**Kick-off: AC servo motor, 4.4 kW**

Builders of machine tools, conveyors and robots need a motor for single axes that bolts to the 180 mm servo flange and runs from our 200 V three-phase amplifier. We plan 10,000 a year at a factory cost of EUR 420 or less.

**Ratings**
- 28.4 N m continuous at 1500 rpm and 71.1 N m peak; 3000 rpm at most; both directions.
- The amplifier gives 32.8 A continuous and 84 A peak.
- The continuous rating holds in air of 40 °C, with the motor on a steel plate of 550 x 550 x 30 mm. Insulation to class F.
- Cogging below 0.5 N m, for slow finishing cuts.
- Absolute position, 17 bits a turn, with turns counted while power is off.

**Shaft load:** 1470 N across at the shaft's end together with 490 N along, either way. Bearing life 15,000 h at 1500 rpm.

**Environment:** IP67 with both plugs on, except at the shaft. There, machine oil must stay out, and whatever wears must be replaceable from outside.

**Fixed interfaces**
- Flange 180 mm square; four 13.5 mm holes on a 200 mm circle, for M12 bolts with 24 mm washers; pilot 114.3 mm, 0 to -0.025, 3.2 mm high.
- Shaft 35 mm, +0.01 to 0, 76 mm usable, ending 79 mm ahead of the flange face; keyway 10 wide, 5 deep, 60 long; M12 thread in the end, 25 deep.
- Receptacles MS3102A22-22P (power) and MS3102A20-29P (encoder), plugged in from above.

**Size:** at most 300 mm behind the flange face, 160 mm above the axis with dust caps on, and 26 kg. Only on top, for connectors, labels and their fittings, may it leave the 180 mm square.

A version with a holding brake, and a third connector, may follow. It should reuse this motor's tools.

We are a motor builder. Skilled winders are scarce, so no coil may be formed or inserted by hand. Tools must pay back within two years.

## Design

### What the ratings ask

28.4 N m at 1500 rpm is 4.46 kW. The hardest load on the front bearing is 1470 N at the shaft's end, 99.5 mm ahead of that bearing's middle, with 490 N along the shaft. The hardest limit on size is 300 mm behind the flange, which must hold the stator, two bearings and the encoder.

### Fitting the torque into the length

I take a permanent-magnet motor with eight poles and twelve teeth. The rotor is 95.6 mm across and the stack 104 mm long. Rated torque then asks for 28.4 / (2 x 0.746 litre) = 19 kPa of shear in the air gap.

Each coil has 54 turns, and the four coils of a phase lie in parallel. At 2 mWb a tooth, torque is 1.5 x 4 pole pairs x 54 x 0.002 x √2 = 0.92 N m for each ampere. That gives 30 N m at 32.8 A. At 3000 rpm the line voltage induced is 166 V, 34 V below the supply.

| Choice | Taken | Alternative | Why it loses |
|---|---|---|---|
| Motor type | Permanent magnets | Induction, about 10 kPa | Stack of about 200 mm; the motor ends near 365 mm |
| Stator core | Twelve separate teeth | One-piece ring | Slots open only 3.2 mm at the bore; a winding needle needs that width, and a lane free of copper |
| Phase coils | Four in parallel | Four in series | 13.5 turns of stiff 2.5 mm wire |
| Frame | Extrusion | Casting drawn lengthwise | 1.2° of draft over 152 mm turns a 2.2 mm fin into 8.6 mm, at a pitch of 6.5 |
| Front bearing | 6209 | 6207 | About 13,000 h, and no shoulder behind the 35 mm shaft end |
| Encoder case | Spring mount | Bolted solid | Its own bearings would fight the shaft's run-out and growth |

A casting with side slides could form the fins, but its die costs far more than an extrusion die. The cost aim and the payback rule settle that.

### Teeth wound in the open

A machine winds each tooth from outside. The tooth is 16 mm wide and carries 2 mWb / (16 x 104 mm²) = 1.2 T. An undercut tongue on one yoke edge slides along the axis into the next tooth's groove, so the twelve hang together as a ring.

Four copper rings in a moulded carrier behind the winding join the coils: U, V, W and the star point. Each coil tail rises through a funnel in the floor to a tab that stands 7 mm above the walls, free for welding tongs.

### Gripping steel in hot aluminium

The core is 162.22 mm across and the frame is bored to 162. At 150 °C the frame grows by about 0.48 mm, so the core drops into it. With the frame at 100 °C and the core at 110 °C, 0.09 mm of grip is left. I estimate that this holds about 800 N m, and the loosest pair within tolerance over 200, against 71.1. A spring pin in the top tooth's notch only clocks the stator.

The price is distortion: the shrink fit strains the frame's ends. Spigot, spigot bore and joint faces are therefore finished afterwards, true to the stator's bore.

### A rotor that turns smoothly

Twelve teeth and eight poles cog every 15°. Two rows of eight magnets, offset by 7.5°, cancel the main part. The laminations' ribs stand 3.75° off the keyway, so turning half the stack over gives the offset with one stamping.

At 3000 rpm each magnet pulls outward with 0.0545 kg x 314² x 0.0435 m = 234 N. Glue and a 0.3 mm aramid band hold it; the band alone would see 19 MPa, of over 1000 that it bears. The air gap is 0.73 mm with the teeth squeezed inward.

### Shaft, bearings and seal

The bearings' middles are 175.5 mm apart. The front one carries 1470 x 275 / 175.5 = 2300 N across, and 490 + 155 N along with the wave washer's preload. That is equivalent to about 2500 N. With a rating of about 32 kN, a 6209 lasts about 23,000 h at 1500 rpm.

The front bearing locates the shaft, between a keeper plate and a shoulder. The rear 6206 slides in a steel liner, because frame and shaft grow about 0.13 mm apart when hot. The liner goes in 0.10 mm tight; heat takes about 0.06 of that.

Bending at the 35 mm shoulder is 1470 x 76 / 4209 mm³ = 27 MPa. With 8 MPa of shear at peak torque and a notch factor of 3 it is about 90, against some 250 that C45 bears in fatigue.

The 45 x 58 x 7 lip seal enters from the front against a shoulder, so it is changed from outside.

### Flange and mounting bolts

Each mounting hole stands on a solid boss, 25 mm across. An M12 bolt at 42 kN presses its washer's 309 mm² with 136 MPa. The frame's corners are cut back to a radius of 88 mm, just where the washer ends.

### Position sensing

The encoder is bought closed and aligned. An M4 screw draws its hollow shaft onto a 9 mm taper. A 0.3 mm spring mount stops the case from turning.

### Sealing and leads

A 1.5 mm O-ring in a groove 1.14 mm deep seals each bracket. Nitrile gaskets lie under the terminal box, receptacles and blanking plate; bonded washers seal the keeper's screws. Three 4 mm² leads pass through a bushed slot behind the stack. Their loops let the power receptacle be lifted without opening the motor. The harness has enough slack to reach the encoder's plug with the cover off.

### How the pieces are made

| Piece | Material | Process and what it asks |
|---|---|---|
| Frame | 6063-T6 | Extruded: constant section, screw holes included; bored and tapped |
| Brackets, encoder cover, terminal box | A380 | Die-cast: draft, and 0.6 mm of stock on machined faces |
| Shaft | C45 | Turned, milled, hardened at the seal, ground between centres |
| Stator and rotor laminations | M400-50A | Stamped from 0.5 mm strip, bonded |
| Insulators, bus carrier | PBT-GF30 V0 | Moulded; both halves round a tooth are one part |
| Bus rings | Copper | Strip stamped with tabs, then rolled |
| Balance rings | Stainless 304 | Stamped, bored; non-magnetic beside the magnets |
| Bearing keeper | S355 | Stamped with pegs, tapped, plated |
| Bearing liner | C45 | Turned; bored after pressing in |
| Encoder mount | Spring steel 301 | Blanked and formed |
| Blanking plate | DC01 | Stamped, painted |
| Gaskets; labels | NBR; PET | Die-cut |
| Dust caps | LDPE | Moulded |

Magnets, encoder, bearings, seals, receptacles and fasteners are bought.

### Order of building

1. Wind the teeth, slide them together, weld tails and leads, and varnish.
2. Lower the stator into the hot frame; finish the ends when cold. Bring out the leads; fit the box and power receptacle.
3. Build the rotor. Screw bearing and keeper into the front bracket in the open, press the bracket onto the shaft, and add retaining ring and seal.
4. Hold the rotor between its centres against the magnets' pull while the frame slides over it.
5. Fit the rear bracket, then the encoder, with the mount's wings screwed down last. Write the zero and close the cover.

### Check against the brief

- **Continuous torque and power:** 30 N m at 32.8 A on paper, if the assumed 2 mWb a tooth holds with hot magnets; that field is to be calculated. Heat is to be tested: I expect about 125 °C in the winding and 95 °C at the encoder, which is rated to 110 °C. That 15 °C is a thin margin; the heat flow must be worked out before release.
- **Peak torque:** to be tested. Saturation leaves about 72 N m at 84 A, almost no reserve. The field at 84 A must be calculated too, also for demagnetising at the magnets' edges; if torque falls short, the stack must grow.
- **3000 rpm at 200 V:** to be tested under load; 166 V is induced.
- **Both directions:** met; magnets, winding and seal favour neither.
- **Class F:** not shown. PBT-GF30 is commonly rated for 130 to 140 °C, not 155; insulators and carrier need a grade proven for class F.
- **Cogging:** to be tested.
- **Position:** met by the bought encoder, 17 bits, with a battery-backed turn count.
- **Shaft load and life:** load met, with a bearing rating life of about 23,000 h against 15,000. How long the grease lasts in the hot, sealed bearings is still to be worked out from their maker's chart.
- **IP67 and oil at the shaft:** to be tested. Seal change from outside: met.
- **Interfaces:** met: pilot 114.275 to 114.3 mm, shaft 35 to 35.01 mm, the rest drawn as asked. Hold the pin-outs against the amplifier's cable drawing.
- **Size:** met: 271.5 of 300 mm behind the flange, 144.4 of 160 mm above the axis, 180 mm square.
- **Mass:** met, about 23 of 26 kg.
- **Brake version:** not shown. The rear bracket already has a third connector pad under a plate, but its 22 mm window takes only a smaller shell than the encoder's, with screw holes of its own. A 28.5 mm barrel would break through the bracket's end wall. The brake itself is not laid out; that, and the choice of shell, must come before the dies are ordered.
- **No hand winding:** met. Welding 24 tails and three leads remains as labour.
- **Cost and tool payback:** not costed. Pieces, labour and tools have yet to be priced against EUR 420 and two years. The extruded frame, identical insulator halves, single rotor lamination and one cutter for both keyways serve them.

design.py (build123d, millimetres) builds the pieces and their assembly, and ends with product, the parts list, where each made piece names the folder of its shop programs. Its other words: bodies: what moves as one, the first standing still; joins: how the copies of a body hold; joints: a tree, each at 0 in the pose drawn; flexible: thin and springy; cables: drawn only; order: each copy with the way it comes from, and how far; show: about six seconds of the product at work; stands: false if it is held, hung or bolted down; mounted: what a wall, door or bench holds; in_place: wound, tied or threaded where it sits; yearly: how many are made in a year; spec: the ratings, loads, sizes and flows of such a product; drives: what moves each axis; tools: tool points with their payload; tolerances: datums, sizes and fits that matter, by piece. Part 1 of 2:

FILE: design.py
"""AC servo motor, 180 mm frame: 4.4 kW, 28.4 N m at 1500 rpm, 200 V, with a 17-bit absolute encoder.

Round pieces are built with the shaft's axis as z, pointing to the rear, and y up.
A name that ends in _AT is a distance behind the flange's mounting face.
"""
from functools import cache
from math import cos, degrees, radians, sin, sqrt, tan

from build123d import *


# Die castings
STOCK = 0.6  # left on faces that are machined
DRAFT, CORE_DRAFT, POCKET_DRAFT = 1.2, 2.5, 5
LEAD_IN = 0.5

# Flange and pilot: the 180 mm servo flange
FLANGE, FLANGE_T, FLANGE_R = 180, 20, 22
MOUNT_CIRCLE, MOUNT_HOLE = 200, 13.5
PILOT_D, PILOT_H = 114.29, 3.2  # 114.3, 0 to -0.025
PILOT_GROOVE_D, PILOT_GROOVE_W, PILOT_GROOVE_DEPTH = 108, 1.5, 0.8
RELIEF_D, RELIEF_DEPTH, PILOT_LAND_D, RECESS_D = 156, 2.5, 123, 75
POCKET_RADII, POCKET_FLOOR, POCKET_RIB = (41.5, 51), 2, 3.5
FRONT_FLOOR, FRONT_HUB_R, RIB_T, FRONT_RIB_TOP, SEAL_BOSS_R = 6, 47, 4, 13, 32.5
FACE_WALL, POCKET_ROOF, RIM_WALL, TIE_BOSS, CORED_LEAD = 4, 6, 2.6, 19, 12
POCKET_FROM, MOUNT_BOSS, MOUNT_RIB = 16, 25, 4  # the boss is a solid seat for the whole of an M12 washer: 136 MPa at 42 kN
TIE_CIRCLE, TIE_ANGLE, TIE_HOLE, TIE_BORE, TIE_SEAT = 184, 30, 9, 15, 11  # the M8 screws of both brackets
TIE_THREAD = 18
KEEPER_CIRCLE, KEEPER_BORE, KEEPER_SEAT = 94, 8, 2.3
KEEPER_D, KEEPER_HOLE, KEEPER_T, PEG_D, PEG_H, PEG_HOLE, PEG_HOLE_L = 104, 76, 4, 5, 2.2, 5.5, 21

# Spigots of the frame's front and of the rear bracket, with a groove for an O-ring 163 x 1.5
# The shrink fit strains the frame's ends, so they are finished after it, true to the stator's bore
SPIGOT_BORE, SPIGOT_D, SPIGOT_L, SPIGOT_ROOM = 166, 165.98, 6, 160
GROOVE_D, GROOVE_W, GROOVE_FROM, CORD = 163.7, 2.15, 2, 1.5

# Frame
FRAME_AT, FRAME_L = FLANGE_T, 152
LAND_W, FIN_SPAN, CORNER_R, ROOT_R = 112, 108, 88, 86
FINS, FIN_T, SHALLOW_GAP = (0, 6.5, 13, 20, 27.5, 35.5, 43.5), 2.2, 3
TOP_GROOVES, TOP_GROOVE_W = 63, 5
FLUTE_PITCH, FLUTE_R, FLUTES, CORNER_FLUTES, LAND_FLUTES = 1.6, 0.45, 13, 9, 9
FRAME_HOLE = 159  # as extruded
LEAD_SLOT, LEAD_SLOT_AT, BUSH_L, BUSH_WALL = (24, 8.5), 156.8, 9.3, 1  # behind the stator's stack
EARTH_X, EARTH_AT = -14.5, 145.5

# Rear bracket
REAR_AT, REAR_L, REAR_RIM = FRAME_AT + FRAME_L, 38, 5
REAR_R, REAR_END_R, REAR_CONE, REAR_BEVEL = 86, 82, 54, 9
REAR_FINS, REAR_FIN_T = (-20, -13, -6.5, 0, 6.5, 13, 20, 30.5, 41, 53), 2.8
SIDE_BOSS_FROM, TOP_BOSS_FROM, BOSS_WALL, BOSS_ROOF = 25, 34, 3, 7
PAD_TOP, PAD_T, PAD_END, PAD_WINDOW, HOOD = 86.5, 7, 44, 22, (23, 34.5)
PLATE_AT, PLATE_T = 197, 1.5
REAR_FLOOR, REAR_HUB_R, REAR_HUB_FROM, REAR_SEAT, REAR_RIB_FROM = 33.5, 38.5, 13, 35, 22
COVER_PILOT_D, COVER_PILOT_H, COVER_SEAT_D, SHAFT_HOLE = 84, 3, 114, 30
COVER_PILOT_FIT, LINER_D = COVER_PILOT_D - 0.06, 68

# Encoder cover
COVER_AT, COVER_L, COVER_R, COVER_WALL = REAR_AT + REAR_L, 60, 41, 2.8
COVER_RING_R, COVER_RING_H, COVER_SCREWS = 48.5, 12, 100
COVER_CORD, COVER_GLAND_D, COVER_GLAND_H = 2, 89.4, 1.55  # O-ring 84 x 2
COVER_FIN_PITCH, COVER_FIN_TIP, COVER_FIN_T, COVER_FIN_END = 8.4, 47.5, 3.2, 57
COVER_RIBS, COVER_RIB_TIP = (30, 39, 48), 45.5
TOWER, TOWER_TOP, TOWER_AT, TOWER_HOLE, TOWER_ROOM = 39, 61.5, 252, 30, 33
TOWER_FRONT = TOWER_AT - COVER_AT - TOWER / 2

# Terminal box
BOX_AT, BOX, BOX_H, BOX_WALL, BOX_HOLE, BOX_SCREW_CORE = 139.5, 47.5, 29, 3, 33, 3.9
FOOT_END, FOOT_T, FOOT_SCREWS = 32, 3, (38, 27.2)
GASKET_T, GASKET_GAP, GASKET_HOLE = 1, 0.8, 3.2  # cut from 1 mm, squeezed to 0.8

# Receptacles to MIL-DTL-5015: thread, flange, hole pitch, rear barrel
POWER_SHELL = (34.92, 41.3, 31.75, 31.7)  # MS3102A22-22P, 1 3/8-18
SIGNAL_SHELL = (31.75, 38.1, 29.36, 28.5)  # MS3102A20-29P, 1 1/4-18
SHELL_FLANGE_T, SHELL_H, SHELL_BACK, SHELL_WALL, CUP_L = 3, 22.5, 9, 2.6, 5
POWER_PIN_PITCH, SIGNAL_PIN_CIRCLES = 10, (19, 9)
POWER_CAP, SIGNAL_CAP = (43, 38.6), (37, 34.2)  # brim, skirt
CAP_H, CAP_TOP, CAP_WALL, CAP_RIBS, CAP_GRIP = 15, 1.3, 1, 6, 0.4
NAMEPLATE, NAMEPLATE_AT, LABEL, LABEL_AT, FILM = (25, 35), 63, (57, 32), 98, 0.2
TEST_LABEL, TEST_LABEL_AT, TEST_LABEL_X = (6, 20), 134, 52

# Bearings: bore, outside, width
FRONT_BEARING, FRONT_BEARING_AT = (45, 85, 19), 11  # 6209-2RS
REAR_BEARING, REAR_BEARING_AT = (30, 62, 16), 188  # 6206-2RS
SEAT_PLAY, JOURNAL_GRIP = 0.02, 0.012  # H7 and k5
LINER_SHRINK, LINER_RUN_OUT = 0.1, 1.5  # the liner is bored to size after it is pressed in, so the outer ring slides in it
KEEPER_AT = FRONT_BEARING_AT + FRONT_BEARING[2]
KEEPER_NIP = 0.2  # the keeper bears on the outer ring, also on one that is 0.12 under its width
SEAL, SEAL_AT = (45, 58, 7), 0.5  # form AS of DIN 3760; it goes in and comes out from the front, and is open toward the machine's oil
SEAL_STOP_D, SEAL_STOP_T = 55, 2  # the shoulder behind it; the snap ring and the sleeve that presses the bearing's inner ring pass through
SNAP_GROOVE_D, SNAP_GROOVE_W, SNAP_T, SNAP_WALL = 42.5, 1.85, 1.75, 4  # the groove of DIN 471, 45
WAVE_WASHER, WAVE_T = (52, 61), 0.8

# Stator: twelve teeth
TEETH, STATOR_D, STATOR_BORE, STACK_AT, STACK_L = 12, 162, 97.2, 48, 104
LAMINATION_T = 0.5
LAYERS = round(STACK_L / LAMINATION_T)
TOOTH_W, YOKE_Y, SHOE_W, SHOE_Y, NECK_Y = 16, 71, 22, 49, 51.2
TONGUE_R, TONGUE_CIRCLE, TONGUE_NECK = 1.5, 154.4, 0.9  # the tongue's middle stands beyond the joint, so the teeth hook into each other
STATOR_SHRINK = 0.22  # the frame goes on at 150 C; with it at 100 C and the core at 110 C, 0.09 is left, which holds 800 N m
TOOTH_SET = 0.07  # the teeth are placed as squeezed inward, so the shrink fit shows partly at the frame and partly in their twelve joints
NOTCH, LOCK_PIN, LOCK_PIN_AT, LOCK_PIN_SUNK = (6.3, 4), (6, 12), 129, 0.7  # the top tooth's notch slides down over the pin, which clocks the stator
SLOT_WALL, END_WALL, CHEEK_T, CHEEK_H, LAP, LAP_TONGUE, PLASTIC_DRAFT = 1, 2, 1.5, 12, 5, (2.5, 6), 0.6
COIL_BUILDS = (4.5, 6, 7.5)  # 3, 5 and 6 layers
TURNS, COIL_WIRE = 54, 1.25  # 2 mWb a tooth, four coils in parallel: 0.9 N m for each ampere
CARRIER_AT, CARRIER_FLOOR, CARRIER_H, CARRIER_R, CARRIER_LIP = STACK_AT + STACK_L + CHEEK_H, 1.5, 8, 72.5, (1.1, 1.5)
BUS_T, BUS_H, BUS_PITCH, BUS_SWEEP, BUS_WALL, BUS_RIB = 1.5, 5, 4.4, 357, 1.4, (1.5, 4)  # rings of copper strip, on edge
TAB_H, TAB_R, TAIL_TAB, LEAD_TAB = 13.5, 0.8, 4, 6  # the tabs stand 7 above the carrier's walls, free on both faces for the welding tongs
TAIL_HOLE, TAIL_FUNNEL, TAIL_TURN = 1.6, 3.2, 5
TAIL_RADII = {name: 54 + k * BUS_PITCH for k, name in enumerate(("Star", "U", "V", "W"))}  # each ring stands just outside its coils' tails
LEAD_TURNS = {"U": 75, "V": 105, "W": 135}

# Rotor: eight poles
POLES, CORE_D, CORE_SEAT, CORE_HOLES, CORE_HOLE = 8, 84, 50, 64, 8
MAGNET_T, MAGNET_EDGE, MAGNET_SPAN, SKEW, BAND_T = 5.5, 2, 42, 7.5, 0.3
MAGNET_L, MAGNET_RIB = STACK_L / 2 - 0.5, (2, 1)  # each row lies against its balance ring, between the core's ribs
BALANCE_D, BALANCE_T, BALANCE_CIRCLE, BALANCE_HOLE, BALANCE_HOLES = 92, 4, 72, 6.5, 12
CORE_BORE = CORE_SEAT + 0.04  # core and balance rings are bonded on with retaining compound

# Shaft: its end is 35 x 76, with a keyway to DIN 6885; each end has a thread with a 60 degree centre at its mouth
SHAFT_D, SHAFT_OUT, SHOULDER_AT, SEAL_LAND = 35.005, 79, -3, 44.95
KEY_W, KEY_H, KEY_DEPTH, KEYWAY_L, KEY_TURN = 10, 8, 5, 60, -12
END_THREAD, END_THREAD_L, END_CENTRE = 12, 25, 14.5
SEAL_LEAD_IN = (41.6, 3)  # DIN 3760
COLLAR_D, REAR_SHANK_D, NECK_D, CORE_KEY_L, RELIEF = 54, 37, 24, 100, 0.6
STUB_AT, STUB_L, STUB_THREAD, STUB_CENTRE = 216, 13, 4, 5.6

# Encoder: a closed, aligned unit of size 48 with its own bearings, whose hollow shaft has a 9 mm taper of 1 in 10
TAPER_D, TAPER, TAPER_AT = 9, 0.1, STUB_AT + 2
ENCODER_AT, ENCODER_D, ENCODER_L, ENCODER_NOSE, ENCODER_FLATS = 222, 48, 28, (40, 6), 46
ENCODER_SHAFT_D, ENCODER_WEB_AT, ENCODER_WEB, ENCODER_WELL = 14, STUB_AT + STUB_L + 1, 3, 8.5
SOCKET_Y, SOCKET_PITCH, SOCKET_WAYS, SOCKET_DEPTH = 16, 2, 6, 4.5

# Its spring mount holds the case against turning, and gives way to the shaft's run-out and growth
MOUNT_T, MOUNT_BEND, MOUNT_RING, MOUNT_RING_AT = 0.3, 1.8, (28, 41), 220
WING_AT, WING_CIRCLE, WING_W, WING_LEG, EAR_AT, WING_END = COVER_AT + COVER_PILOT_H, 75, 10, 31, 232, 3.5

# Metric coarse threads: pitch, tap drill, clearance hole
THREADS = {3: (0.5, 2.5, 3.4), 4: (0.7, 3.3, 4.5), 8: (1.25, 6.8, 9), 12: (1.75, 10.2, 13.5)}
SMALL_THREAD_L, SHORT_THREAD_L, COVER_THREAD_L, STUB_THREAD_L = 7, 4.8, 8.5, 8.5


def slope(angle):
    return tan(radians(angle))


def polar(radius, angle):
    return radius * cos(radians(angle)), radius * sin(radians(angle))


def circle_of(diameter, count, first=0):
    return [polar(diameter / 2, first + 360 * k / count) for k in range(count)]


def square_of(pitch):
    return [(x * pitch / 2, y * pitch / 2) for x, y in ((1, 1), (-1, 1), (-1, -1), (1, -1))]


def outline(*corners, on=Plane.XY):
    """A closed sketch through corners (u, v); a third number rounds that corner."""
    with BuildSketch(on) as sketch:
        with BuildLine():
            Polyline(*[c[:2] for c in corners], close=True)
        make_face()
        for u, v, radius in (c for c in corners if len(c) > 2):
            fillet(sketch.vertices().sort_by_distance((u, v, 0))[0], radius)
    return sketch.sketch


def sharp_corners(sketch):
    """The vertices at which two edges meet at an angle."""
    def heading(edge, vertex):
        return edge % (0 if (edge @ 0 - Vector(vertex)).length < 0.001 else 1)
    meeting = [(v, [heading(e, v) for e in sketch.edges() if v in e.vertices()]) for v in sketch.vertices()]
    return [v for v, ways in meeting if len(ways) == 2 and ways[0].cross(ways[1]).length > 0.05]


def section(*corners):
    """Half of a round piece's section, through (radius, z)."""
    return outline(*corners, on=Plane.XZ)


def oblong(x0, x1, y0, y1, z, radius=0):
    return outline(*[(x, y, radius) if radius else (x, y) for x, y in ((x0, y0), (x1, y0), (x1, y1), (x0, y1))], on=Plane.XY.offset(z))


def drilled_depth(size, length):
    """How deep the tap drill goes for a thread of that length."""
    return length + 1.5 * THREADS[size][0]


def tapped(size, length):
    """The section of a blind tapped hole, from its mouth down: the thread, and the drilled end with its point."""
    core, depth = THREADS[size][1] / 2, drilled_depth(size, length)
    return section((0, 0), (size / 2, 0), (size / 2, -length), (core, -length), (core, -depth), (0, -depth - core / slope(70)))


@cache
def tapped_hole(size, length):
    with BuildPart() as hole:
        revolve(tapped(size, length), Axis.Z)
    return hole.part


def top_plane(height, z=0):
    """A level plane at that height above the axis; its y points to the shaft's end."""
    return Plane((0, height, z), x_dir=(1, 0, 0), z_dir=(0, 1, 0))


TIES = circle_of(TIE_CIRCLE, 4, TIE_ANGLE)
MOUNTS = circle_of(MOUNT_CIRCLE, 4, 45)
KEEPER_SCREWS = circle_of(KEEPER_CIRCLE, 4, 45)
COVER_HOLES = circle_of(COVER_SCREWS, 4, 45)
WINGS = circle_of(WING_CIRCLE, 2)
PEGS = circle_of(KEEPER_CIRCLE, 2, 15)
FOOT_HOLES = [(side * FOOT_SCREWS[0] / 2, -FOOT_SCREWS[1]) for side in (-1, 1)]
HALF, SEAL_BACK = FLANGE / 2, SEAL_AT + SEAL[2]


def spigot_profile(face, way):
    """A spigot with its O-ring groove, from the tip to the joint face; way is the side it stands on."""
    r, root = SPIGOT_D / 2, GROOVE_D / 2
    steps = [(r - LEAD_IN, SPIGOT_L), (r, SPIGOT_L - LEAD_IN), (r, GROOVE_FROM + GROOVE_W), (root, GROOVE_FROM + GROOVE_W), (root, GROOVE_FROM), (r, GROOVE_FROM), (r, 0)]
    return [(radius, face + way * z) for radius, z in steps]


# ---------------------------------------------------------------- housing

def frame_section():
    """The extrusion: finned sides, flat lands, and fluted corners that clear the mounting bolts."""
    tips = sorted({side * y for y in (*FINS, (FIN_SPAN - FIN_T) / 2) for side in (-1, 1)})
    with BuildSketch() as sketch:
        Rectangle(FLANGE, FIN_SPAN)
        Rectangle(LAND_W, FLANGE)
        Circle(CORNER_R)
        for turn in (0, 180):
            with Locations(Rotation(0, 0, turn)):
                for low, high in zip(tips, tips[1:]):
                    y = (low + high) / 2
                    depth = SHALLOW_GAP if low >= FINS[-2] else HALF - sqrt(ROOT_R**2 - y**2)  # shallow over the screw port
                    with Locations((HALF, y)):
                        RectangleRounded(2 * depth, high - low - FIN_T, 1.5, mode=Mode.SUBTRACT)
                with Locations((-TOP_GROOVES / 2, HALF), (TOP_GROOVES / 2, HALF)):
                    RectangleRounded(2 * (HALF - sqrt(ROOT_R**2 - (TOP_GROOVES / 2) ** 2)), TOP_GROOVE_W, 1.5, rotation=90, mode=Mode.SUBTRACT)
        fillet([v for v in sketch.vertices() if max(abs(v.X), abs(v.Y)) > HALF - 0.01], 0.8)
        run = [HALF - (k + 1.3) * FLUTE_PITCH for k in range(FLUTES)]
        flutes = [(LAND_W / 2, y) for y in run] + [(x, FIN_SPAN / 2) for x in run[:-1]]
        flutes += [polar(CORNER_R, 44 + (k - CORNER_FLUTES // 2) * FLUTE_PITCH / radians(CORNER_R)) for k in range(CORNER_FLUTES)]
        flutes += [((TOP_GROOVES + TOP_GROOVE_W) / 2 + (k + 1) * FLUTE_PITCH, HALF) for k in range(LAND_FLUTES)]
        with Locations(*[(sx * x, sy * y) for x, y in flutes for sx in (-1, 1) for sy in (-1, 1)]):
            Circle(FLUTE_R, mode=Mode.SUBTRACT)
        Circle(FRAME_HOLE / 2, mode=Mode.SUBTRACT)
        with Locations(*TIES):
            Circle(THREADS[8][1] / 2, mode=Mode.SUBTRACT)
    return sketch.sketch


def spigot_bore(face, way):
    """The bore that takes a spigot, from its mouth to its end."""
    return [(SPIGOT_BORE / 2 + LEAD_IN, face), (SPIGOT_BORE / 2, face + way * 2 * LEAD_IN), (SPIGOT_BORE / 2, face + way * (SPIGOT_L + LEAD_IN))]


FRAME_BORE = [*spigot_bore(FRAME_L, -1), (STATOR_D / 2 + LEAD_IN, FRAME_L - SPIGOT_L - LEAD_IN), (STATOR_D / 2, FRAME_L - SPIGOT_L - 3 * LEAD_IN),
              (STATOR_D / 2, STACK_AT - FRAME_AT), (FRAME_HOLE / 2, STACK_AT - FRAME_AT)]


def make_frame():
    with BuildPart() as frame:
        extrude(Pos(0, 0, -SPIGOT_L) * frame_section(), SPIGOT_L + FRAME_L)
        revolve(section(*spigot_profile(0, -1), (FLANGE, 0), (FLANGE, -SPIGOT_L)), Axis.Z, mode=Mode.SUBTRACT)
        revolve(section(*FRAME_BORE, (0, FRAME_BORE[-1][1]), (0, FRAME_L)), Axis.Z, mode=Mode.SUBTRACT)
        with Locations(*[(x, y, z) for x, y in TIES for z in (TIE_THREAD / 2, FRAME_L - TIE_THREAD / 2)]):
            Cylinder(8 / 2, TIE_THREAD, mode=Mode.SUBTRACT)
        with Locations(top_plane(HALF, BOX_AT - FRAME_AT)):
            with Locations(*square_of(POWER_SHELL[2])):
                add(tapped_hole(3, SMALL_THREAD_L), mode=Mode.SUBTRACT)
            with Locations(*FOOT_HOLES):
                add(tapped_hole(3, SHORT_THREAD_L), mode=Mode.SUBTRACT)
            with Locations((EARTH_X, BOX_AT - EARTH_AT)):
                Hole(4 / 2, 15)
            with Locations((0, BOX_AT - LOCK_PIN_AT)):
                Hole(LOCK_PIN[0] / 2, 15)
        with BuildSketch(top_plane(HALF, LEAD_SLOT_AT - FRAME_AT)):
            SlotOverall(*LEAD_SLOT)
        extrude(amount=-15, mode=Mode.SUBTRACT)
    return frame.part


def pilot_pockets():
    """Eight pockets in the pilot, between four ribs and the bosses of the keeper's screws."""
    with BuildSketch(Plane.XY.offset(-PILOT_H - STOCK)) as sketch:
        Circle(POCKET_RADII[1])
        Circle(POCKET_RADII[0], mode=Mode.SUBTRACT)
        for turn, width in ((0, POCKET_RIB), (45, KEEPER_BORE + POCKET_RIB + 1)):
            for quarter in (0, 90):
                Rectangle(PILOT_D, width, rotation=turn + quarter, mode=Mode.SUBTRACT)
        fillet(sketch.vertices(), 2)
    return sketch.sketch


def corner_pockets():
    """In one quarter, what lies between the flange's rim, the ring round the spigot's bore and the bosses. The mounting bolt's boss is tied to ring and corner."""
    rim, start = HALF - RIM_WALL, POCKET_FROM
    with BuildSketch(Plane.XY.offset(FLANGE_T + STOCK)) as sketch:
        add(outline((start, start), (rim, start), (rim, rim, FLANGE_R - RIM_WALL), (start, rim)))
        Circle(SPIGOT_BORE / 2 + 2, mode=Mode.SUBTRACT)
        for place, boss in ((TIES[0], TIE_BOSS), (MOUNTS[0], MOUNT_BOSS)):
            with Locations(place):
                Circle(boss / 2, mode=Mode.SUBTRACT)
        Rectangle(2 * FLANGE, MOUNT_RIB, rotation=45, mode=Mode.SUBTRACT)
        fillet(sharp_corners(sketch.sketch_local), 1.2)
    return sketch.sketch


def corner_core(pocket):
    with BuildPart() as core:
        extrude(pocket, FLANGE_T + STOCK - POCKET_ROOF, dir=(0, 0, -1))
        draft(core.faces().filter_by(Plane.XY, reverse=True), Plane.XY.offset(FLANGE_T + STOCK), -CORE_DRAFT)
    return core.part


@cache
def front_casting():
    nose, hub_end, back = -PILOT_H - STOCK, KEEPER_AT - KEEPER_NIP + STOCK, FLANGE_T + STOCK
    pilot, seat, seal, lip, room = PILOT_D / 2 + STOCK, FRONT_BEARING[1] / 2 - STOCK, SEAL[1] / 2 - STOCK, SEAL_STOP_D / 2 - STOCK, SPIGOT_BORE / 2 - STOCK
    with BuildPart() as casting:
        with BuildSketch(Plane.XY.offset(-STOCK)):
            RectangleRounded(FLANGE, FLANGE, FLANGE_R)
        extrude(amount=FLANGE_T + 2 * STOCK, taper=DRAFT)
        # The relief, and the pilot that stands in it on a narrow land
        revolve(section((0, -STOCK), (RELIEF_D / 2, -STOCK), (RELIEF_D / 2 - 0.3, RELIEF_DEPTH, 0.8), (0, RELIEF_DEPTH)), Axis.Z, mode=Mode.SUBTRACT)
        revolve(section((0, 0), (RECESS_D / 2 - 0.4, 0, 0.8), (RECESS_D / 2, nose), (pilot - 0.2, nose), (pilot + 0.1, -STOCK),
                        (PILOT_LAND_D / 2, -STOCK), (PILOT_LAND_D / 2 + 0.3, RELIEF_DEPTH), (0, RELIEF_DEPTH)), Axis.Z)
        groove, floor = PILOT_GROOVE_D / 2, PILOT_GROOVE_DEPTH - PILOT_H
        revolve(section((groove - PILOT_GROOVE_W / 2 - 0.3, nose), (groove + PILOT_GROOVE_W / 2 + 0.3, nose), (groove + 0.5, floor), (groove - 0.5, floor)), Axis.Z, mode=Mode.SUBTRACT)
        for pocket in pilot_pockets().faces():
            extrude(pocket, POCKET_FLOOR - nose, dir=(0, 0, 1), taper=POCKET_DRAFT, mode=Mode.SUBTRACT)
        # Room for the frame's spigot and the coil ends; the bearing's hub with its ribs
        revolve(section((0, FRONT_FLOOR), (room - 0.3, FRONT_FLOOR, 1), (room + 0.3, back), (0, back)), Axis.Z, mode=Mode.SUBTRACT)
        revolve(section((0, FRONT_FLOOR), (FRONT_HUB_R + 0.6, FRONT_FLOOR), (FRONT_HUB_R, hub_end), (0, hub_end)), Axis.Z)
        with BuildSketch(Plane.XY.offset(FRONT_FLOOR)):
            with Locations(*KEEPER_SCREWS, *PEGS):
                Circle(5.5)
        extrude(amount=hub_end - FRONT_FLOOR, taper=CORE_DRAFT)
        with BuildSketch(Plane.XY.offset(FRONT_FLOOR)):
            with PolarLocations((FRONT_HUB_R + room) / 2, 12, 15):
                Rectangle(room - FRONT_HUB_R + 2, RIB_T)
        extrude(amount=FRONT_RIB_TOP - FRONT_FLOOR, taper=POCKET_DRAFT)
        shoulder, stop, boss_end = FRONT_BEARING_AT + STOCK, SEAL_BACK - STOCK, SEAL_BACK + SEAL_STOP_T
        revolve(section((0, 0), (seal + 0.25, 0), (seal - 0.25, stop), (lip - 0.15, stop), (lip + 0.15, boss_end), (SEAL_BOSS_R, boss_end), (SEAL_BOSS_R + 0.6, FACE_WALL, 1), (seat - 3.2, FACE_WALL, 1),
                        (seat - 2.7, shoulder), (seat - 0.5, shoulder), (seat + 0.3, hub_end), (0, hub_end)), Axis.Z, mode=Mode.SUBTRACT)
        with BuildSketch(Plane.XY.offset(hub_end)):
            with Locations(*PEGS):
                Circle(PEG_HOLE / 2)
        extrude(amount=-PEG_HOLE_L, taper=CORE_DRAFT + 0.5, mode=Mode.SUBTRACT)
        # The keeper's screw holes are cored from both ends
        for z, diameter, depth in ((nose, KEEPER_BORE - 0.4, KEEPER_SEAT - STOCK - nose), (KEEPER_SEAT - STOCK, THREADS[4][2] - 0.4, CORED_LEAD), (hub_end, THREADS[4][2] - 0.4, -CORED_LEAD)):
            with BuildSketch(Plane.XY.offset(z)):
                with Locations(*KEEPER_SCREWS):
                    Circle(diameter / 2)
            extrude(amount=depth, taper=CORE_DRAFT + 0.5, mode=Mode.SUBTRACT)
        # Cored mounting holes and screw seats; the flange is hollow from behind beside its corners
        with BuildSketch(Plane.XY.offset(FLANGE_T + STOCK)):
            with Locations(*MOUNTS):
                Circle(MOUNT_HOLE / 2 - 0.3)
        extrude(amount=-FLANGE_T - 2 * STOCK, taper=CORE_DRAFT, mode=Mode.SUBTRACT)
        with BuildSketch(Plane.XY.offset(FLANGE_T + STOCK)):
            with Locations(*TIES):
                Circle(TIE_HOLE / 2 - 0.3)
        extrude(amount=TIE_SEAT - FLANGE_T + 0.5, taper=POCKET_DRAFT, mode=Mode.SUBTRACT)
        cores = [corner_core(pocket) for pocket in corner_pockets().faces()]
        with PolarLocations(0, 4):
            add(cores, mode=Mode.SUBTRACT)
        with BuildSketch(Plane.XY.offset(-STOCK)):
            with Locations(*TIES):
                Circle(TIE_BORE / 2 - 0.3)
        extrude(amount=TIE_SEAT, taper=POCKET_DRAFT, mode=Mode.SUBTRACT)
    return casting.part


FRONT_HUB_END, FRONT_SEAT_R = KEEPER_AT - KEEPER_NIP, (FRONT_BEARING[1] + SEAT_PLAY) / 2
FRONT_BORE = [(FRONT_SEAT_R + LEAD_IN, FRONT_HUB_END), (FRONT_SEAT_R, FRONT_HUB_END - LEAD_IN), (FRONT_SEAT_R, FRONT_BEARING_AT), (SEAL_BOSS_R + 2, FRONT_BEARING_AT)]
SEAL_BORE = [(SEAL[1] / 2 + 0.4, 0), (SEAL[1] / 2, 2 * LEAD_IN), (SEAL[1] / 2, SEAL_BACK), (SEAL_STOP_D / 2, SEAL_BACK), (SEAL_STOP_D / 2, SEAL_BACK + SEAL_STOP_T + 1)]
PILOT_PROFILE = [(PILOT_D / 2 - LEAD_IN, -PILOT_H), (PILOT_D / 2, LEAD_IN - PILOT_H), (PILOT_D / 2, 0)]


def make_front_bracket():
    with BuildPart() as bracket:
        add(front_casting())
        # Turned: pilot and mounting face; hub, joint face and the spigot's bore; the seats
        revolve(section((RECESS_D / 2 - 2, -PILOT_H), *PILOT_PROFILE, (FLANGE, 0), (FLANGE, -10), (RECESS_D / 2 - 2, -10)), Axis.Z, mode=Mode.SUBTRACT)
        bore = spigot_bore(FLANGE_T, -1)
        revolve(section((0, FRONT_HUB_END), (60, FRONT_HUB_END), (60, bore[-1][1]), *bore[::-1], (FLANGE, FLANGE_T), (FLANGE, 40), (0, 40)), Axis.Z, mode=Mode.SUBTRACT)
        revolve(section(*FRONT_BORE, (0, FRONT_BORE[-1][1]), (0, FRONT_HUB_END)), Axis.Z, mode=Mode.SUBTRACT)
        revolve(section(*SEAL_BORE, (0, SEAL_BORE[-1][1]), (0, 0)), Axis.Z, mode=Mode.SUBTRACT)
        with Locations(*MOUNTS):
            Hole(MOUNT_HOLE / 2)
        with Locations(*[Location((x, y, 0), (180, 0, 0)) for x, y in TIES]):
            CounterBoreHole(TIE_HOLE / 2, TIE_BORE / 2, TIE_SEAT)
        with Locations(*[Location((x, y, -PILOT_H), (180, 0, 0)) for x, y in KEEPER_SCREWS]):
            CounterBoreHole(THREADS[4][2] / 2, KEEPER_BORE / 2, PILOT_H + KEEPER_SEAT)
    return bracket.part


# The blocks on the rear bracket's drum, as (x from, x to, y from, y to, end): four bolt bosses, and a hood beside the pad
BOSS_EDGE = LAND_W / 2 + 0.5
REAR_BLOCKS = [(*[way * v for v in block], REAR_L) for way in (-1, 1) for block in ((60, HALF - 0.3, SIDE_BOSS_FROM, FIN_SPAN / 2 + 0.7), (-BOSS_EDGE - 0.2, -TOP_BOSS_FROM, 55, HALF - 0.3))]
REAR_BLOCKS.append((*HOOD, 75, HALF - 0.3, PAD_END))


def block_pocket(x0, x1, y0, y1, wall):
    with BuildSketch(Plane.XY.offset(-STOCK)) as sketch:
        with Locations(((x0 + x1) / 2, (y0 + y1) / 2)):
            Rectangle(abs(x1 - x0) - 2 * wall, abs(y1 - y0) - 2 * wall)
        Circle(SPIGOT_BORE / 2 + 1.2, mode=Mode.SUBTRACT)
        fillet(sharp_corners(sketch.sketch_local), 1.8)
    return sketch.sketch


@cache
def rear_casting():
    end, nose, room, liner = REAR_L + STOCK, -SPIGOT_L - STOCK, SPIGOT_ROOM / 2, LINER_D / 2 - STOCK
    back, pad = REAR_L - 1, TOWER / 2 + 0.3
    with BuildPart() as casting:
        # The drum ends in a long bevel, its fins on a cone
        bevel = REAR_R - (back - REAR_BEVEL - REAR_RIM + 1) * slope(DRAFT), back - REAR_BEVEL
        revolve(section((0, REAR_RIM - 1), (REAR_R, REAR_RIM - 1), bevel, (REAR_END_R - 0.5, back), (0, back)), Axis.Z)
        with BuildSketch(Plane.XY.offset(REAR_RIM - 1)):
            with PolarLocations(0, 2):
                with Locations(*[(-HALF + 0.3, y) for y in REAR_FINS]):
                    Rectangle(30, REAR_FIN_T, align=(Align.MIN, Align.CENTER))
        extrude(amount=back - REAR_RIM + 1, taper=DRAFT * 0.75)
        revolve(section((REAR_END_R, back), (REAR_END_R + 20 * slope(REAR_CONE), back - 20), (FLANGE, back - 20), (FLANGE, back)), Axis.Z, mode=Mode.SUBTRACT)
        # The rim that meets the frame, and four bolt bosses
        with BuildSketch(Plane.XY.offset(-STOCK)):
            Rectangle(FLANGE, FIN_SPAN + 2)
            Rectangle(2 * BOSS_EDGE + 1, FLANGE)
            Circle(CORNER_R + 0.5)
        extrude(amount=REAR_RIM + STOCK, taper=CORE_DRAFT)
        for *block, top in REAR_BLOCKS:
            extrude(oblong(*block, REAR_RIM, 1), top - REAR_RIM, dir=(0, 0, 1), taper=DRAFT * 0.75)
        # The pad for a brake's receptacle; the cover's seat and pilot
        extrude(oblong(-pad, pad, PAD_TOP - PAD_T - 0.5, PAD_TOP + 0.8, REAR_RIM, 1), PAD_END - REAR_RIM, dir=(0, 0, 1), taper=DRAFT * 0.7)
        revolve(section((0, back), (COVER_SEAT_D / 2 + 0.3, back), (COVER_SEAT_D / 2, end), (COVER_PILOT_D / 2 + STOCK, end),
                        (COVER_PILOT_D / 2 + STOCK - 0.3, end + COVER_PILOT_H), (0, end + COVER_PILOT_H)), Axis.Z)
        # Spigot, room for the leads, and the bearing's hub with its ribs and bosses
        revolve(section((0, nose), (SPIGOT_D / 2 + STOCK - 0.1, nose), (SPIGOT_D / 2 + STOCK + 0.2, -STOCK), (0, -STOCK)), Axis.Z)
        revolve(section((0, nose), (room, nose), (room - 1.1, REAR_FLOOR, 1.5), (0, REAR_FLOOR)), Axis.Z, mode=Mode.SUBTRACT)
        revolve(section((0, REAR_HUB_FROM - STOCK), (REAR_HUB_R, REAR_HUB_FROM - STOCK), (REAR_HUB_R + 0.9, REAR_FLOOR), (0, REAR_FLOOR)), Axis.Z)
        with BuildSketch(Plane.XY.offset(REAR_FLOOR)):
            with PolarLocations((REAR_HUB_R + room) / 2, 8, 22.5):
                Rectangle(room - REAR_HUB_R + 2, RIB_T)
        extrude(amount=REAR_RIB_FROM - REAR_FLOOR, taper=CORE_DRAFT)
        with BuildSketch(Plane.XY.offset(REAR_FLOOR)):
            with Locations(*COVER_HOLES):
                Circle(4.5)
        extrude(amount=-8.5, taper=CORE_DRAFT + 0.5)
        revolve(section((0, REAR_HUB_FROM - 1), (liner + 0.3, REAR_HUB_FROM - 1), (liner - 0.6, REAR_SEAT - STOCK), (SHAFT_HOLE / 2 - 0.3, REAR_SEAT - STOCK),
                        (SHAFT_HOLE / 2 - 0.9, end + COVER_PILOT_H + 1), (0, end + COVER_PILOT_H + 1)), Axis.Z, mode=Mode.SUBTRACT)
        for *block, top in REAR_BLOCKS:
            wall, roof = (BOSS_WALL, BOSS_ROOF) if top == REAR_L else (2.2, 4)
            extrude(block_pocket(*block, wall), top + STOCK - roof, dir=(0, 0, 1), taper=1.6, mode=Mode.SUBTRACT)
    return casting.part


REAR_BORE = [(LINER_D / 2 + LEAD_IN, REAR_HUB_FROM), (LINER_D / 2, REAR_HUB_FROM + LEAD_IN), (LINER_D / 2, REAR_SEAT), (SHAFT_HOLE / 2, REAR_SEAT), (SHAFT_HOLE / 2, REAR_L + COVER_PILOT_H + 1)]
PAD_CUT = (-TOWER / 2 - 6, HOOD[0] - 0.5, REAR_RIM, PAD_END + 1)  # the milled top of the pad: x from, to; z from, to


def make_rear_bracket():
    top, pilot = REAR_L + COVER_PILOT_H, COVER_PILOT_FIT / 2
    with BuildPart() as bracket:
        add(rear_casting())
        # Turned: hub, spigot and joint face; the bores
        revolve(section((0, REAR_HUB_FROM), (45, REAR_HUB_FROM), (45, -SPIGOT_L), *spigot_profile(0, -1), (FLANGE, 0), (FLANGE, -10), (0, -10)), Axis.Z, mode=Mode.SUBTRACT)
        revolve(section(*REAR_BORE, (0, REAR_BORE[-1][1]), (0, REAR_HUB_FROM)), Axis.Z, mode=Mode.SUBTRACT)
        # Milled: the cover's seat and pilot, and the pad
        revolve(section((0, top), (pilot - LEAD_IN, top), (pilot, top - LEAD_IN), (pilot, REAR_L), (COVER_SEAT_D / 2 + 2, REAR_L), (COVER_SEAT_D / 2 + 2, top + 2), (0, top + 2)), Axis.Z, mode=Mode.SUBTRACT)
        with BuildSketch(top_plane(PAD_TOP, PAD_CUT[2])):
            with Locations((PAD_CUT[0], 0)):
                RectangleRounded(PAD_CUT[1] - PAD_CUT[0], PAD_CUT[3] + 5, 5, align=(Align.MIN, Align.MAX))
        extrude(amount=HALF - PAD_TOP, mode=Mode.SUBTRACT)
        with Locations(*TIES):
            Hole(TIE_HOLE / 2)
        with Locations(*[(x, y, REAR_L) for x, y in COVER_HOLES]):
            add(tapped_hole(4, COVER_THREAD_L), mode=Mode.SUBTRACT)
        with Locations(*[(x, y, top) for x, y in WINGS]):
            add(tapped_hole(3, SMALL_THREAD_L), mode=Mode.SUBTRACT)
        with Locations(top_plane(PAD_TOP, PLATE_AT - REAR_AT)):
            Hole(PAD_WINDOW / 2, 13)
            with Locations(*square_of(SIGNAL_SHELL[2])):
                add(tapped_hole(3, SHORT_THREAD_L), mode=Mode.SUBTRACT)
    return bracket.part


def posted_square(side, pitch, post, on):
    """A square room with a post in each corner, round the receptacle's screws."""
    with BuildSketch(on) as sketch:
        Rectangle(side, side)
        with Locations(*square_of(pitch + 15 - post)):
            RectangleRounded(15, 15, post / 2, mode=Mode.SUBTRACT)
        fillet([v for v in sketch.vertices() if max(abs(v.X), abs(v.Y)) > side / 2 - 0.01], 1.5)
    return sketch.sketch


def tower_core():
    """The slide that opens the cover's tower."""
    with BuildPart() as core:
        extrude(posted_square(TOWER_ROOM, SIGNAL_SHELL[2], 6, top_plane(TOWER_TOP + 2, TOWER_AT - COVER_AT)), -34, taper=1.6)
    return core.part


def cover_room():
    inner, mouth, end = COVER_R - COVER_WALL, COVER_PILOT_D / 2 - STOCK, COVER_L - COVER_WALL + 0.2
    with BuildPart() as room:
        revolve(section((0, -STOCK), (mouth + 0.3, -STOCK), (mouth - 0.8, TOWER_FRONT + 9, 1), (0, TOWER_FRONT + 9)), Axis.Z)
        extrude(outline((-HALF, -HALF), (HALF, -HALF), (HALF, HALF), (TOWER / 2 - 3, HALF), (TOWER / 2 - 3, 0), (3 - TOWER / 2, 0), (3 - TOWER / 2, HALF), (-HALF, HALF),
                        on=Plane.XY.offset(COVER_RING_H - 3.5)), TOWER_FRONT + 2, taper=-1.8, mode=Mode.SUBTRACT)
        revolve(section((0, 0), (inner + 0.3, 0), (inner - 1.2, end, 1.5), (0, end)), Axis.Z)
    return room.part


def tower_block():
    with BuildPart() as block:
        extrude(oblong(-TOWER / 2 - 1, TOWER / 2 + 1, 20, TOWER_TOP + 1.4, -STOCK, 1), TOWER_FRONT + TOWER + STOCK, taper=DRAFT * 0.8)
    return block.part


def tower_step():
    """The room in front of the tower, above the ring: the die's core half fills it."""
    with BuildPart() as step:
        revolve(section((COVER_RING_R + 0.1, -STOCK), (HALF, -STOCK), (HALF, TOWER_FRONT), (COVER_RING_R + 0.6, TOWER_FRONT, 1)), Axis.Z)
        add(tower_block(), mode=Mode.INTERSECT)
    return step.part


@cache
def cover_casting():
    with BuildPart() as casting:
        with BuildSketch(Plane.XY.offset(-STOCK)):
            Circle(COVER_RING_R)
            with Locations(*COVER_HOLES):
                Circle(5.5)
        extrude(amount=COVER_RING_H + STOCK, taper=2)
        revolve(section((0, COVER_RING_H), (COVER_R, COVER_RING_H), (COVER_R - 1, COVER_L, 3), (0, COVER_L)), Axis.Z)
        with BuildSketch(Plane.XY.offset(-STOCK)):
            with GridLocations(0, COVER_FIN_PITCH, 1, 5):
                with Locations((-COVER_FIN_TIP + 7, 0), (COVER_FIN_TIP - 7, 0)):
                    Rectangle(14, COVER_FIN_T)
            with Locations(*[Location(polar(COVER_RIB_TIP - 4, a), a) for rib in COVER_RIBS for a in (rib, -rib, 180 - rib, 180 + rib)]):
                Rectangle(8, COVER_FIN_T)
        extrude(amount=COVER_FIN_END + STOCK, taper=DRAFT * 0.6)
        add(tower_block())
        add([tower_step(), cover_room(), tower_core()], mode=Mode.SUBTRACT)
        with BuildSketch(Plane.XY.offset(-STOCK)):
            with Locations(*COVER_HOLES):
                Circle(THREADS[4][2] / 2 - 0.15)
        extrude(amount=COVER_RING_H - 2, taper=CORE_DRAFT + 1, mode=Mode.SUBTRACT)
    return casting.part


COVER_BORE = [(COVER_GLAND_D / 2, 0), (COVER_GLAND_D / 2, COVER_GLAND_H), (COVER_PILOT_D / 2 + 0.3, COVER_GLAND_H), (COVER_PILOT_D / 2, COVER_GLAND_H + 0.3),
              (COVER_PILOT_D / 2, COVER_PILOT_H + 1), (COVER_PILOT_D / 2 - 1, COVER_PILOT_H + 2)]


def make_encoder_cover():
    with BuildPart() as cover:
        add(cover_casting())
        revolve(section((0, -2), (HALF, -2), (HALF, 0), *COVER_BORE, (0, COVER_BORE[-1][1])), Axis.Z, mode=Mode.SUBTRACT)
        with Locations(*COVER_HOLES):
            Hole(THREADS[4][2] / 2)
        split(bisect_by=top_plane(TOWER_TOP), keep=Keep.BOTTOM)
        with Locations(top_plane(TOWER_TOP, TOWER_AT - COVER_AT)):
            with Locations(*square_of(SIGNAL_SHELL[2])):
                add(tapped_hole(3, SMALL_THREAD_L), mode=Mode.SUBTRACT)
    return cover.part


def box_room(z):
    return posted_square(BOX - 2 * BOX_WALL, POWER_SHELL[2], 7, Plane.XY.offset(z))


@cache
def box_casting():
    with BuildPart() as casting:
        with BuildSketch(Plane.XY.offset(-STOCK)):
            RectangleRounded(BOX, BOX, 3)
        extrude(amount=BOX_H + 2 * STOCK, taper=CORE_DRAFT)
        extrude(oblong(-BOX / 2, BOX / 2, -FOOT_END, 0, -STOCK, 3), FOOT_T + STOCK, taper=CORE_DRAFT)
        extrude(box_room(-STOCK), BOX_H - BOX_WALL + STOCK, taper=2, mode=Mode.SUBTRACT)
        with BuildSketch(Plane.XY.offset(BOX_H - BOX_WALL)):
            Circle(BOX_HOLE / 2)
        extrude(amount=BOX_WALL + STOCK, taper=POCKET_DRAFT, mode=Mode.SUBTRACT)
        # The screw holes are cored from both ends, and drilled through
        for z, depth in ((-STOCK, 11), (BOX_H + STOCK, -11)):
            with BuildSketch(Plane.XY.offset(z)):
                with Locations(*square_of(POWER_SHELL[2])):
                    Circle(BOX_SCREW_CORE / 2)
            extrude(amount=depth, taper=CORE_DRAFT, mode=Mode.SUBTRACT)
    return casting.part


def make_terminal_box():
    with BuildPart() as box:
        add(box_casting())
        split(bisect_by=Plane.XY)
        split(bisect_by=Plane.XY.offset(BOX_H), keep=Keep.BOTTOM)
        with Locations(*square_of(POWER_SHELL[2]), *FOOT_HOLES):
            Hole(THREADS[3][2] / 2)
    return box.part


def make_box_gasket():
    with BuildPart() as gasket:
        extrude(oblong(-BOX / 2, BOX / 2, -FOOT_END - 0.2, BOX / 2, 0, 3), GASKET_T)
        extrude(box_room(0), GASKET_T, mode=Mode.SUBTRACT)
        with Locations(*square_of(POWER_SHELL[2]), *FOOT_HOLES):
            Hole(GASKET_HOLE / 2)
    return gasket.part


def square_plate(size, pitch, thickness, hole, opening=0):
    with BuildPart() as plate:
        with BuildSketch():
            RectangleRounded(size, size, 3)
            with Locations(*square_of(pitch)):
                Circle(hole / 2, mode=Mode.SUBTRACT)
            if opening:
                Circle(opening / 2, mode=Mode.SUBTRACT)
        extrude(amount=thickness)
    return plate.part


def make_power_gasket():
    return square_plate(POWER_SHELL[1], POWER_SHELL[2], GASKET_T, GASKET_HOLE, BOX_HOLE - 0.5)


def make_signal_gasket():
    return square_plate(TOWER, SIGNAL_SHELL[2], GASKET_T, GASKET_HOLE, TOWER_HOLE)


def make_blanking_plate():
    return square_plate(TOWER, SIGNAL_SHELL[2], PLATE_T, THREADS[3][2])


def dust_cap(thread, brim, skirt):
    """Pushed over the receptacle's thread, which its ribs grip; z = 0 lies on the shell's mouth."""
    grip, inner, low = (thread - CAP_GRIP) / 2, skirt / 2 - CAP_WALL, CAP_TOP - CAP_H
    with BuildPart() as cap:
        with BuildSketch():
            with PolarLocations(0, CAP_RIBS):
                with Locations((grip, 0)):
                    Rectangle(inner - grip + 0.6, 1.2, align=(Align.MIN, Align.CENTER))
        extrude(amount=low + 3, taper=0.6)
        revolve(section((0, 0), (inner - 0.1, 0), (inner + 0.1, low), (skirt / 2 - 0.1, low), (skirt / 2 + 0.1, 0, 0.5), (brim / 2, 0), (brim / 2 - 0.05, CAP_TOP, 0.5), (0, CAP_TOP)), Axis.Z)
    return cap.part


def make_power_cap():
    return dust_cap(POWER_SHELL[0], *POWER_CAP)


def make_signal_cap():
    return dust_cap(SIGNAL_SHELL[0], *SIGNAL_CAP)


def sticker(size, radius):
    with BuildPart() as film:
        with BuildSketch():
            RectangleRounded(*size, radius)
        extrude(amount=FILM)
    return film.part


def make_nameplate():
    return sticker(NAMEPLATE, 1)


def make_label():
    return sticker(LABEL, 3)


def make_test_label():
    return sticker(TEST_LABEL, 1)


def keeper_blank():
    with BuildPart() as keeper:
        with BuildSketch() as sketch:
            Circle(KEEPER_D / 2)
            with Locations(*KEEPER_SCREWS, *PEGS):
                Circle(7.5)
            Circle(KEEPER_HOLE / 2, mode=Mode.SUBTRACT)
            fillet(sharp_corners(sketch.sketch_local), 3)
        extrude(amount=KEEPER_T)
    return keeper.part


def make_bearing_keeper():
    """Two half-sheared pegs centre and clock it on the bracket's hub."""
    with BuildPart() as keeper:
        add(keeper_blank())
        with Locations(*[(x, y, -PEG_H / 2) for x, y in PEGS]):
            Cylinder(PEG_D / 2, PEG_H)
        with Locations(*[(x, y, KEEPER_T - PEG_H / 2) for x, y in PEGS]):
            Cylinder(PEG_D / 2, PEG_H, mode=Mode.SUBTRACT)
        with Locations(*KEEPER_SCREWS):
            Hole(4 / 2)
    return keeper.part


LINER_L, LINER_R, LINER_BORE_R = REAR_SEAT - REAR_HUB_FROM, (LINER_D + LINER_SHRINK) / 2, (REAR_BEARING[1] + SEAT_PLAY) / 2
LINER_END = [(LINER_BORE_R + 0.3, LINER_L), (LINER_BORE_R + 0.3, LINER_L - LINER_RUN_OUT + LEAD_IN), (LINER_BORE_R, LINER_L - LINER_RUN_OUT)]


def make_bearing_liner():
    with BuildPart() as liner:
        revolve(section((LINER_BORE_R + LEAD_IN, 0), (LINER_R, 0), (LINER_R, LINER_L - 1), (LINER_R - LEAD_IN, LINER_L), *LINER_END, (LINER_BORE_R, LEAD_IN)), Axis.Z)
    return liner.part


# ---------------------------------------------------------------- stator

SECTOR = 360 / TEETH


def make_stator_lamination():
    """One tooth with its share of the yoke: a tongue on one edge, a groove on the other, a notch in its back."""
    edge, neck = slope(SECTOR / 2), degrees(2 * TONGUE_NECK / TONGUE_CIRCLE)
    right = [(SHOE_W / 2, SHOE_Y - 5), (SHOE_W / 2, SHOE_Y), (TOOTH_W / 2, NECK_Y), (TOOTH_W / 2, YOKE_Y), (YOKE_Y * edge, YOKE_Y), (HALF * edge, HALF)]
    with BuildPart() as lamination:
        with BuildSketch():
            Polygon(*right, *[(-x, y) for x, y in right[::-1]], align=None)
            Circle((STATOR_D + STATOR_SHRINK) / 2, mode=Mode.INTERSECT)
            with Locations((0, STATOR_D / 2)):
                RectangleRounded(NOTCH[0], 2 * NOTCH[1], 0.5, mode=Mode.SUBTRACT)
            Circle(STATOR_BORE / 2, mode=Mode.SUBTRACT)
            with Locations(polar(TONGUE_CIRCLE / 2, 90 + SECTOR / 2 + neck)):
                Circle(TONGUE_R)
            with Locations(polar(TONGUE_CIRCLE / 2, 90 - SECTOR / 2 + neck)):
                Circle(TONGUE_R + 0.03, mode=Mode.SUBTRACT)
        extrude(amount=LAMINATION_T)
    return lamination.part


INSULATOR_FROM, INSULATOR_TO = -LAP - LAP_TONGUE[0], YOKE_Y * slope(SECTOR / 2)


def drafted_block(y0, y1, half_length, x_to, grow):
    """A block along the insulator's pull, whose sides lean out (grow = 1) or in (-1)."""
    with BuildPart() as block:
        with BuildSketch(Plane.YZ.offset(INSULATOR_FROM)):
            with Locations(((y0 + y1) / 2, 0)):
                Rectangle(y1 - y0, 2 * half_length)
        extrude(amount=x_to - INSULATOR_FROM, taper=-grow * PLASTIC_DRAFT)
    return block.part


def insulator_room():
    """What is open toward the other half: the tooth's room, and the laps with their tongue and notch."""
    middle, (reach, width), far = (NECK_Y + YOKE_Y) / 2, LAP_TONGUE, STACK_L
    with BuildPart() as room:
        add(drafted_block(NECK_Y - 5, YOKE_Y + 5, STACK_L / 2 + 0.2, TOOTH_W / 2, -1))
        for x, half, way in ((-LAP, width / 2 - 0.05, 1), (LAP, width / 2, -1)):
            laps = [(INSULATOR_FROM - 1, NECK_Y - 5), (x, NECK_Y - 5), (x, middle - half), (x - way * reach, middle - half), (x - way * reach, middle + half), (x, middle + half),
                    (x, YOKE_Y + 5), (INSULATOR_FROM - 1, YOKE_Y + 5)]
            extrude(outline(*laps), far, dir=(0, 0, way))
    return room.part

def make_insulator_half():
    """Two of these, one turned end for end, close round a tooth from its sides. z = 0 is the middle of the stack."""
    with BuildPart() as half:
        add(drafted_block(NECK_Y, YOKE_Y, STACK_L / 2 + CHEEK_H, INSULATOR_TO, -1))
        add(drafted_block(NECK_Y + CHEEK_T, YOKE_Y - CHEEK_T, STACK_L, INSULATOR_TO, 1), mode=Mode.SUBTRACT)
        x, z = TOOTH_W / 2 + SLOT_WALL, STACK_L / 2 + END_WALL
        lean = (x - INSULATOR_FROM) * slope(PLASTIC_DRAFT)
        extrude(outline((INSULATOR_FROM, -z), (x, lean - z, 1.5), (x, z - lean, 1.5), (INSULATOR_FROM, z), on=Plane.XZ.offset(-NECK_Y - 0.5)), YOKE_Y - NECK_Y - 1, dir=(0, 1, 0))
        split(bisect_by=Plane((-0.4, 0, 0), z_dir=(*polar(1, 180 - SECTOR / 2), 0)))
        add(insulator_room(), mode=Mode.SUBTRACT)
    return half.part


def make_coil():
    """The winding's outline; its single turns are left undrawn"""
    width, length, y0 = TOOTH_W + 2 * SLOT_WALL, STACK_L + 2 * END_WALL, NECK_Y + CHEEK_T
    step = (YOKE_Y - CHEEK_T - y0) / len(COIL_BUILDS)
    with BuildPart() as coil:
        for k, build in enumerate(COIL_BUILDS):
            with BuildSketch(top_plane(y0 + k * step)):
                RectangleRounded(width + 2 * build, length + 2 * build, 1 + build)
                RectangleRounded(width, length, 1, mode=Mode.SUBTRACT)
            extrude(amount=step)
    return coil.part


# The coils' ends, as (ring, angle); seen from the load the phases follow U, V, W anticlockwise, which is forward
TAILS = [(name, 90 + k * SECTOR + side * TAIL_TURN) for k in range(TEETH) for name, side in (("Star", -1), ("UVW"[-k % 3], 1))]
TAIL_PLACES = [polar(TAIL_RADII[name], angle) for name, angle in TAILS]
BUS_RADII = {name: r + COIL_WIRE / 2 for name, r in TAIL_RADII.items()}  # the rings' inner faces
BUS_GAP = 270 + SECTOR / 2
BUS_TURN = BUS_GAP + (360 - BUS_SWEEP) / 2


def make_bus_carrier():
    """Four grooves. Ribs hold each ring to the outer wall of its groove, and the tails rise on its inner side through funnels in the floor."""
    lean, lip, (lip_t, lip_h), (rib_t, rib_h) = 0.07, YOKE_Y - CHEEK_T - 0.1, CARRIER_LIP, BUS_RIB
    outer = [r + BUS_T + 0.03 for r in BUS_RADII.values()]
    comb = [p for r in (outer[0] - BUS_PITCH, *outer) for p in ((r, CARRIER_FLOOR), (r + lean, CARRIER_H), (r + BUS_WALL - lean, CARRIER_H), (r + BUS_WALL, CARRIER_FLOOR))]
    with BuildPart() as carrier:
        # The twelve-sided lip centres and clocks it between the insulators' cheeks
        with BuildSketch():
            RegularPolygon(lip, TEETH, major_radius=False, rotation=SECTOR / 2)
        extrude(amount=-lip_h, taper=3)
        with BuildSketch():
            RegularPolygon(lip - lip_t, TEETH, major_radius=False, rotation=SECTOR / 2)
        extrude(amount=-lip_h, taper=-3, mode=Mode.SUBTRACT)
        revolve(section((comb[0][0] - 0.03, 0), *comb[1:], (CARRIER_R - 0.03, CARRIER_FLOOR), (CARRIER_R, 0)), Axis.Z)
        # One rib crosses all grooves, in the gaps of the rings
        with BuildSketch(Plane.XY.offset(CARRIER_FLOOR)):
            with PolarLocations(0, TEETH, BUS_GAP):
                with Locations(*[(r - 0.1, 0) for r in BUS_RADII.values()]):
                    Rectangle(BUS_PITCH - BUS_T - BUS_WALL / 2, rib_t, align=(Align.MAX, Align.CENTER))
            with Locations(Location(polar((outer[0] + outer[-1] - BUS_PITCH + BUS_WALL) / 2, BUS_GAP), BUS_GAP)):
                Rectangle(len(outer) * BUS_PITCH, rib_t)
        extrude(amount=rib_h, taper=1)
        with Locations(*[Location((x, y, 0), (180, 0, 0)) for x, y in TAIL_PLACES]):
            CounterSinkHole(TAIL_HOLE / 2, TAIL_FUNNEL / 2, CARRIER_FLOOR, 90)
    return carrier.part


def bus_tabs(name):
    """A ring's tabs, as (angle from its start, width): one for each tail, and one for the lead."""
    tabs = [(angle, TAIL_TAB) for ring_name, angle in TAILS if ring_name == name] + ([(LEAD_TURNS[name], LEAD_TAB)] if name in LEAD_TURNS else [])
    return sorted(((angle - BUS_TURN) % 360, width) for angle, width in tabs)


def bus_ring(name):
    r = BUS_RADII[name]
    with BuildPart() as ring:
        revolve(section((r, 0), (r + BUS_T, 0), (r + BUS_T, BUS_H), (r, BUS_H)), Axis.Z, BUS_SWEEP)
        for angle, width in bus_tabs(name):
            arc = degrees(width / (r + BUS_T / 2))
            revolve(Rotation(0, 0, angle - arc / 2) * section((r, BUS_H), (r + BUS_T, BUS_H), (r + BUS_T, TAB_H), (r, TAB_H)), Axis.Z, arc)
        fillet(ring.edges().group_by(Axis.Z)[-1].filter_by(GeomType.LINE), TAB_R)
    return ring.part


def make_star_ring():
    return bus_ring("Star")


def make_u_ring():
    return bus_ring("U")


def make_v_ring():
    return bus_ring("V")


def make_w_ring():
    return bus_ring("W")


def make_lead_bush():
    """A piece of soft tube, which lies oval in the frame's slot."""
    with BuildPart() as bush:
        with BuildSketch():
            SlotOverall(*[size - 0.06 for size in LEAD_SLOT])
            SlotOverall(*[size - 2 * BUSH_WALL for size in LEAD_SLOT], mode=Mode.SUBTRACT)
        extrude(amount=BUSH_L)
    return bush.part


# ---------------------------------------------------------------- rotor

def taper_r(z):
    return (TAPER_D - TAPER * (z - TAPER_AT)) / 2


FRONT_JOURNAL, REAR_JOURNAL = FRONT_BEARING[0] + JOURNAL_GRIP, REAR_BEARING[0] + JOURNAL_GRIP
SNAP_AT, COLLAR_END, SEAT_END = FRONT_BEARING_AT - SNAP_GROOVE_W, STACK_AT - BALANCE_T, STACK_AT + STACK_L + BALANCE_T + 2
JOURNAL_END, STUB_END = REAR_BEARING_AT + REAR_BEARING[2] + 1, STUB_AT + STUB_L
SHAFT_FRONT = [(SHAFT_D / 2 - LEAD_IN, -SHAFT_OUT), (SHAFT_D / 2, LEAD_IN - SHAFT_OUT), (SHAFT_D / 2, SHOULDER_AT), (SEAL_LEAD_IN[0] / 2, SHOULDER_AT), (SEAL_LAND / 2, SHOULDER_AT + SEAL_LEAD_IN[1]),
               (SEAL_LAND / 2, FRONT_BEARING_AT - 1), (FRONT_JOURNAL / 2, FRONT_BEARING_AT - 0.5), (FRONT_JOURNAL / 2, KEEPER_AT),
               (COLLAR_D / 2 - LEAD_IN, KEEPER_AT), (COLLAR_D / 2, KEEPER_AT + LEAD_IN), (COLLAR_D / 2, COLLAR_END)]
STUB = [(taper_r(z), z) for z in (STUB_END - 0.3, STUB_AT)]
SHAFT_REAR = [(STUB[0][0] - 0.3, STUB_END), *STUB, (NECK_D / 2 - LEAD_IN, STUB_AT), (NECK_D / 2, STUB_AT - LEAD_IN),
              (NECK_D / 2, JOURNAL_END), (REAR_JOURNAL / 2 - LEAD_IN, JOURNAL_END), (REAR_JOURNAL / 2, JOURNAL_END - 1), (REAR_JOURNAL / 2, REAR_BEARING_AT),
              (REAR_SHANK_D / 2, REAR_BEARING_AT), (REAR_SHANK_D / 2, SEAT_END), (CORE_SEAT / 2 - LEAD_IN, SEAT_END), (CORE_SEAT / 2, SEAT_END - 1), (CORE_SEAT / 2, COLLAR_END)]
# Grooves, as (outside, root, from): the snap ring's, and reliefs for the grinding wheel at the shoulders
FRONT_GROOVES = [(FRONT_JOURNAL, SNAP_GROOVE_D, SNAP_AT), (FRONT_JOURNAL, FRONT_BEARING[0] - RELIEF, KEEPER_AT - SNAP_GROOVE_W)]
REAR_GROOVES = [(REAR_JOURNAL, REAR_BEARING[0] - RELIEF, REAR_BEARING_AT)]
STACK_MIDDLE = STACK_AT + STACK_L / 2
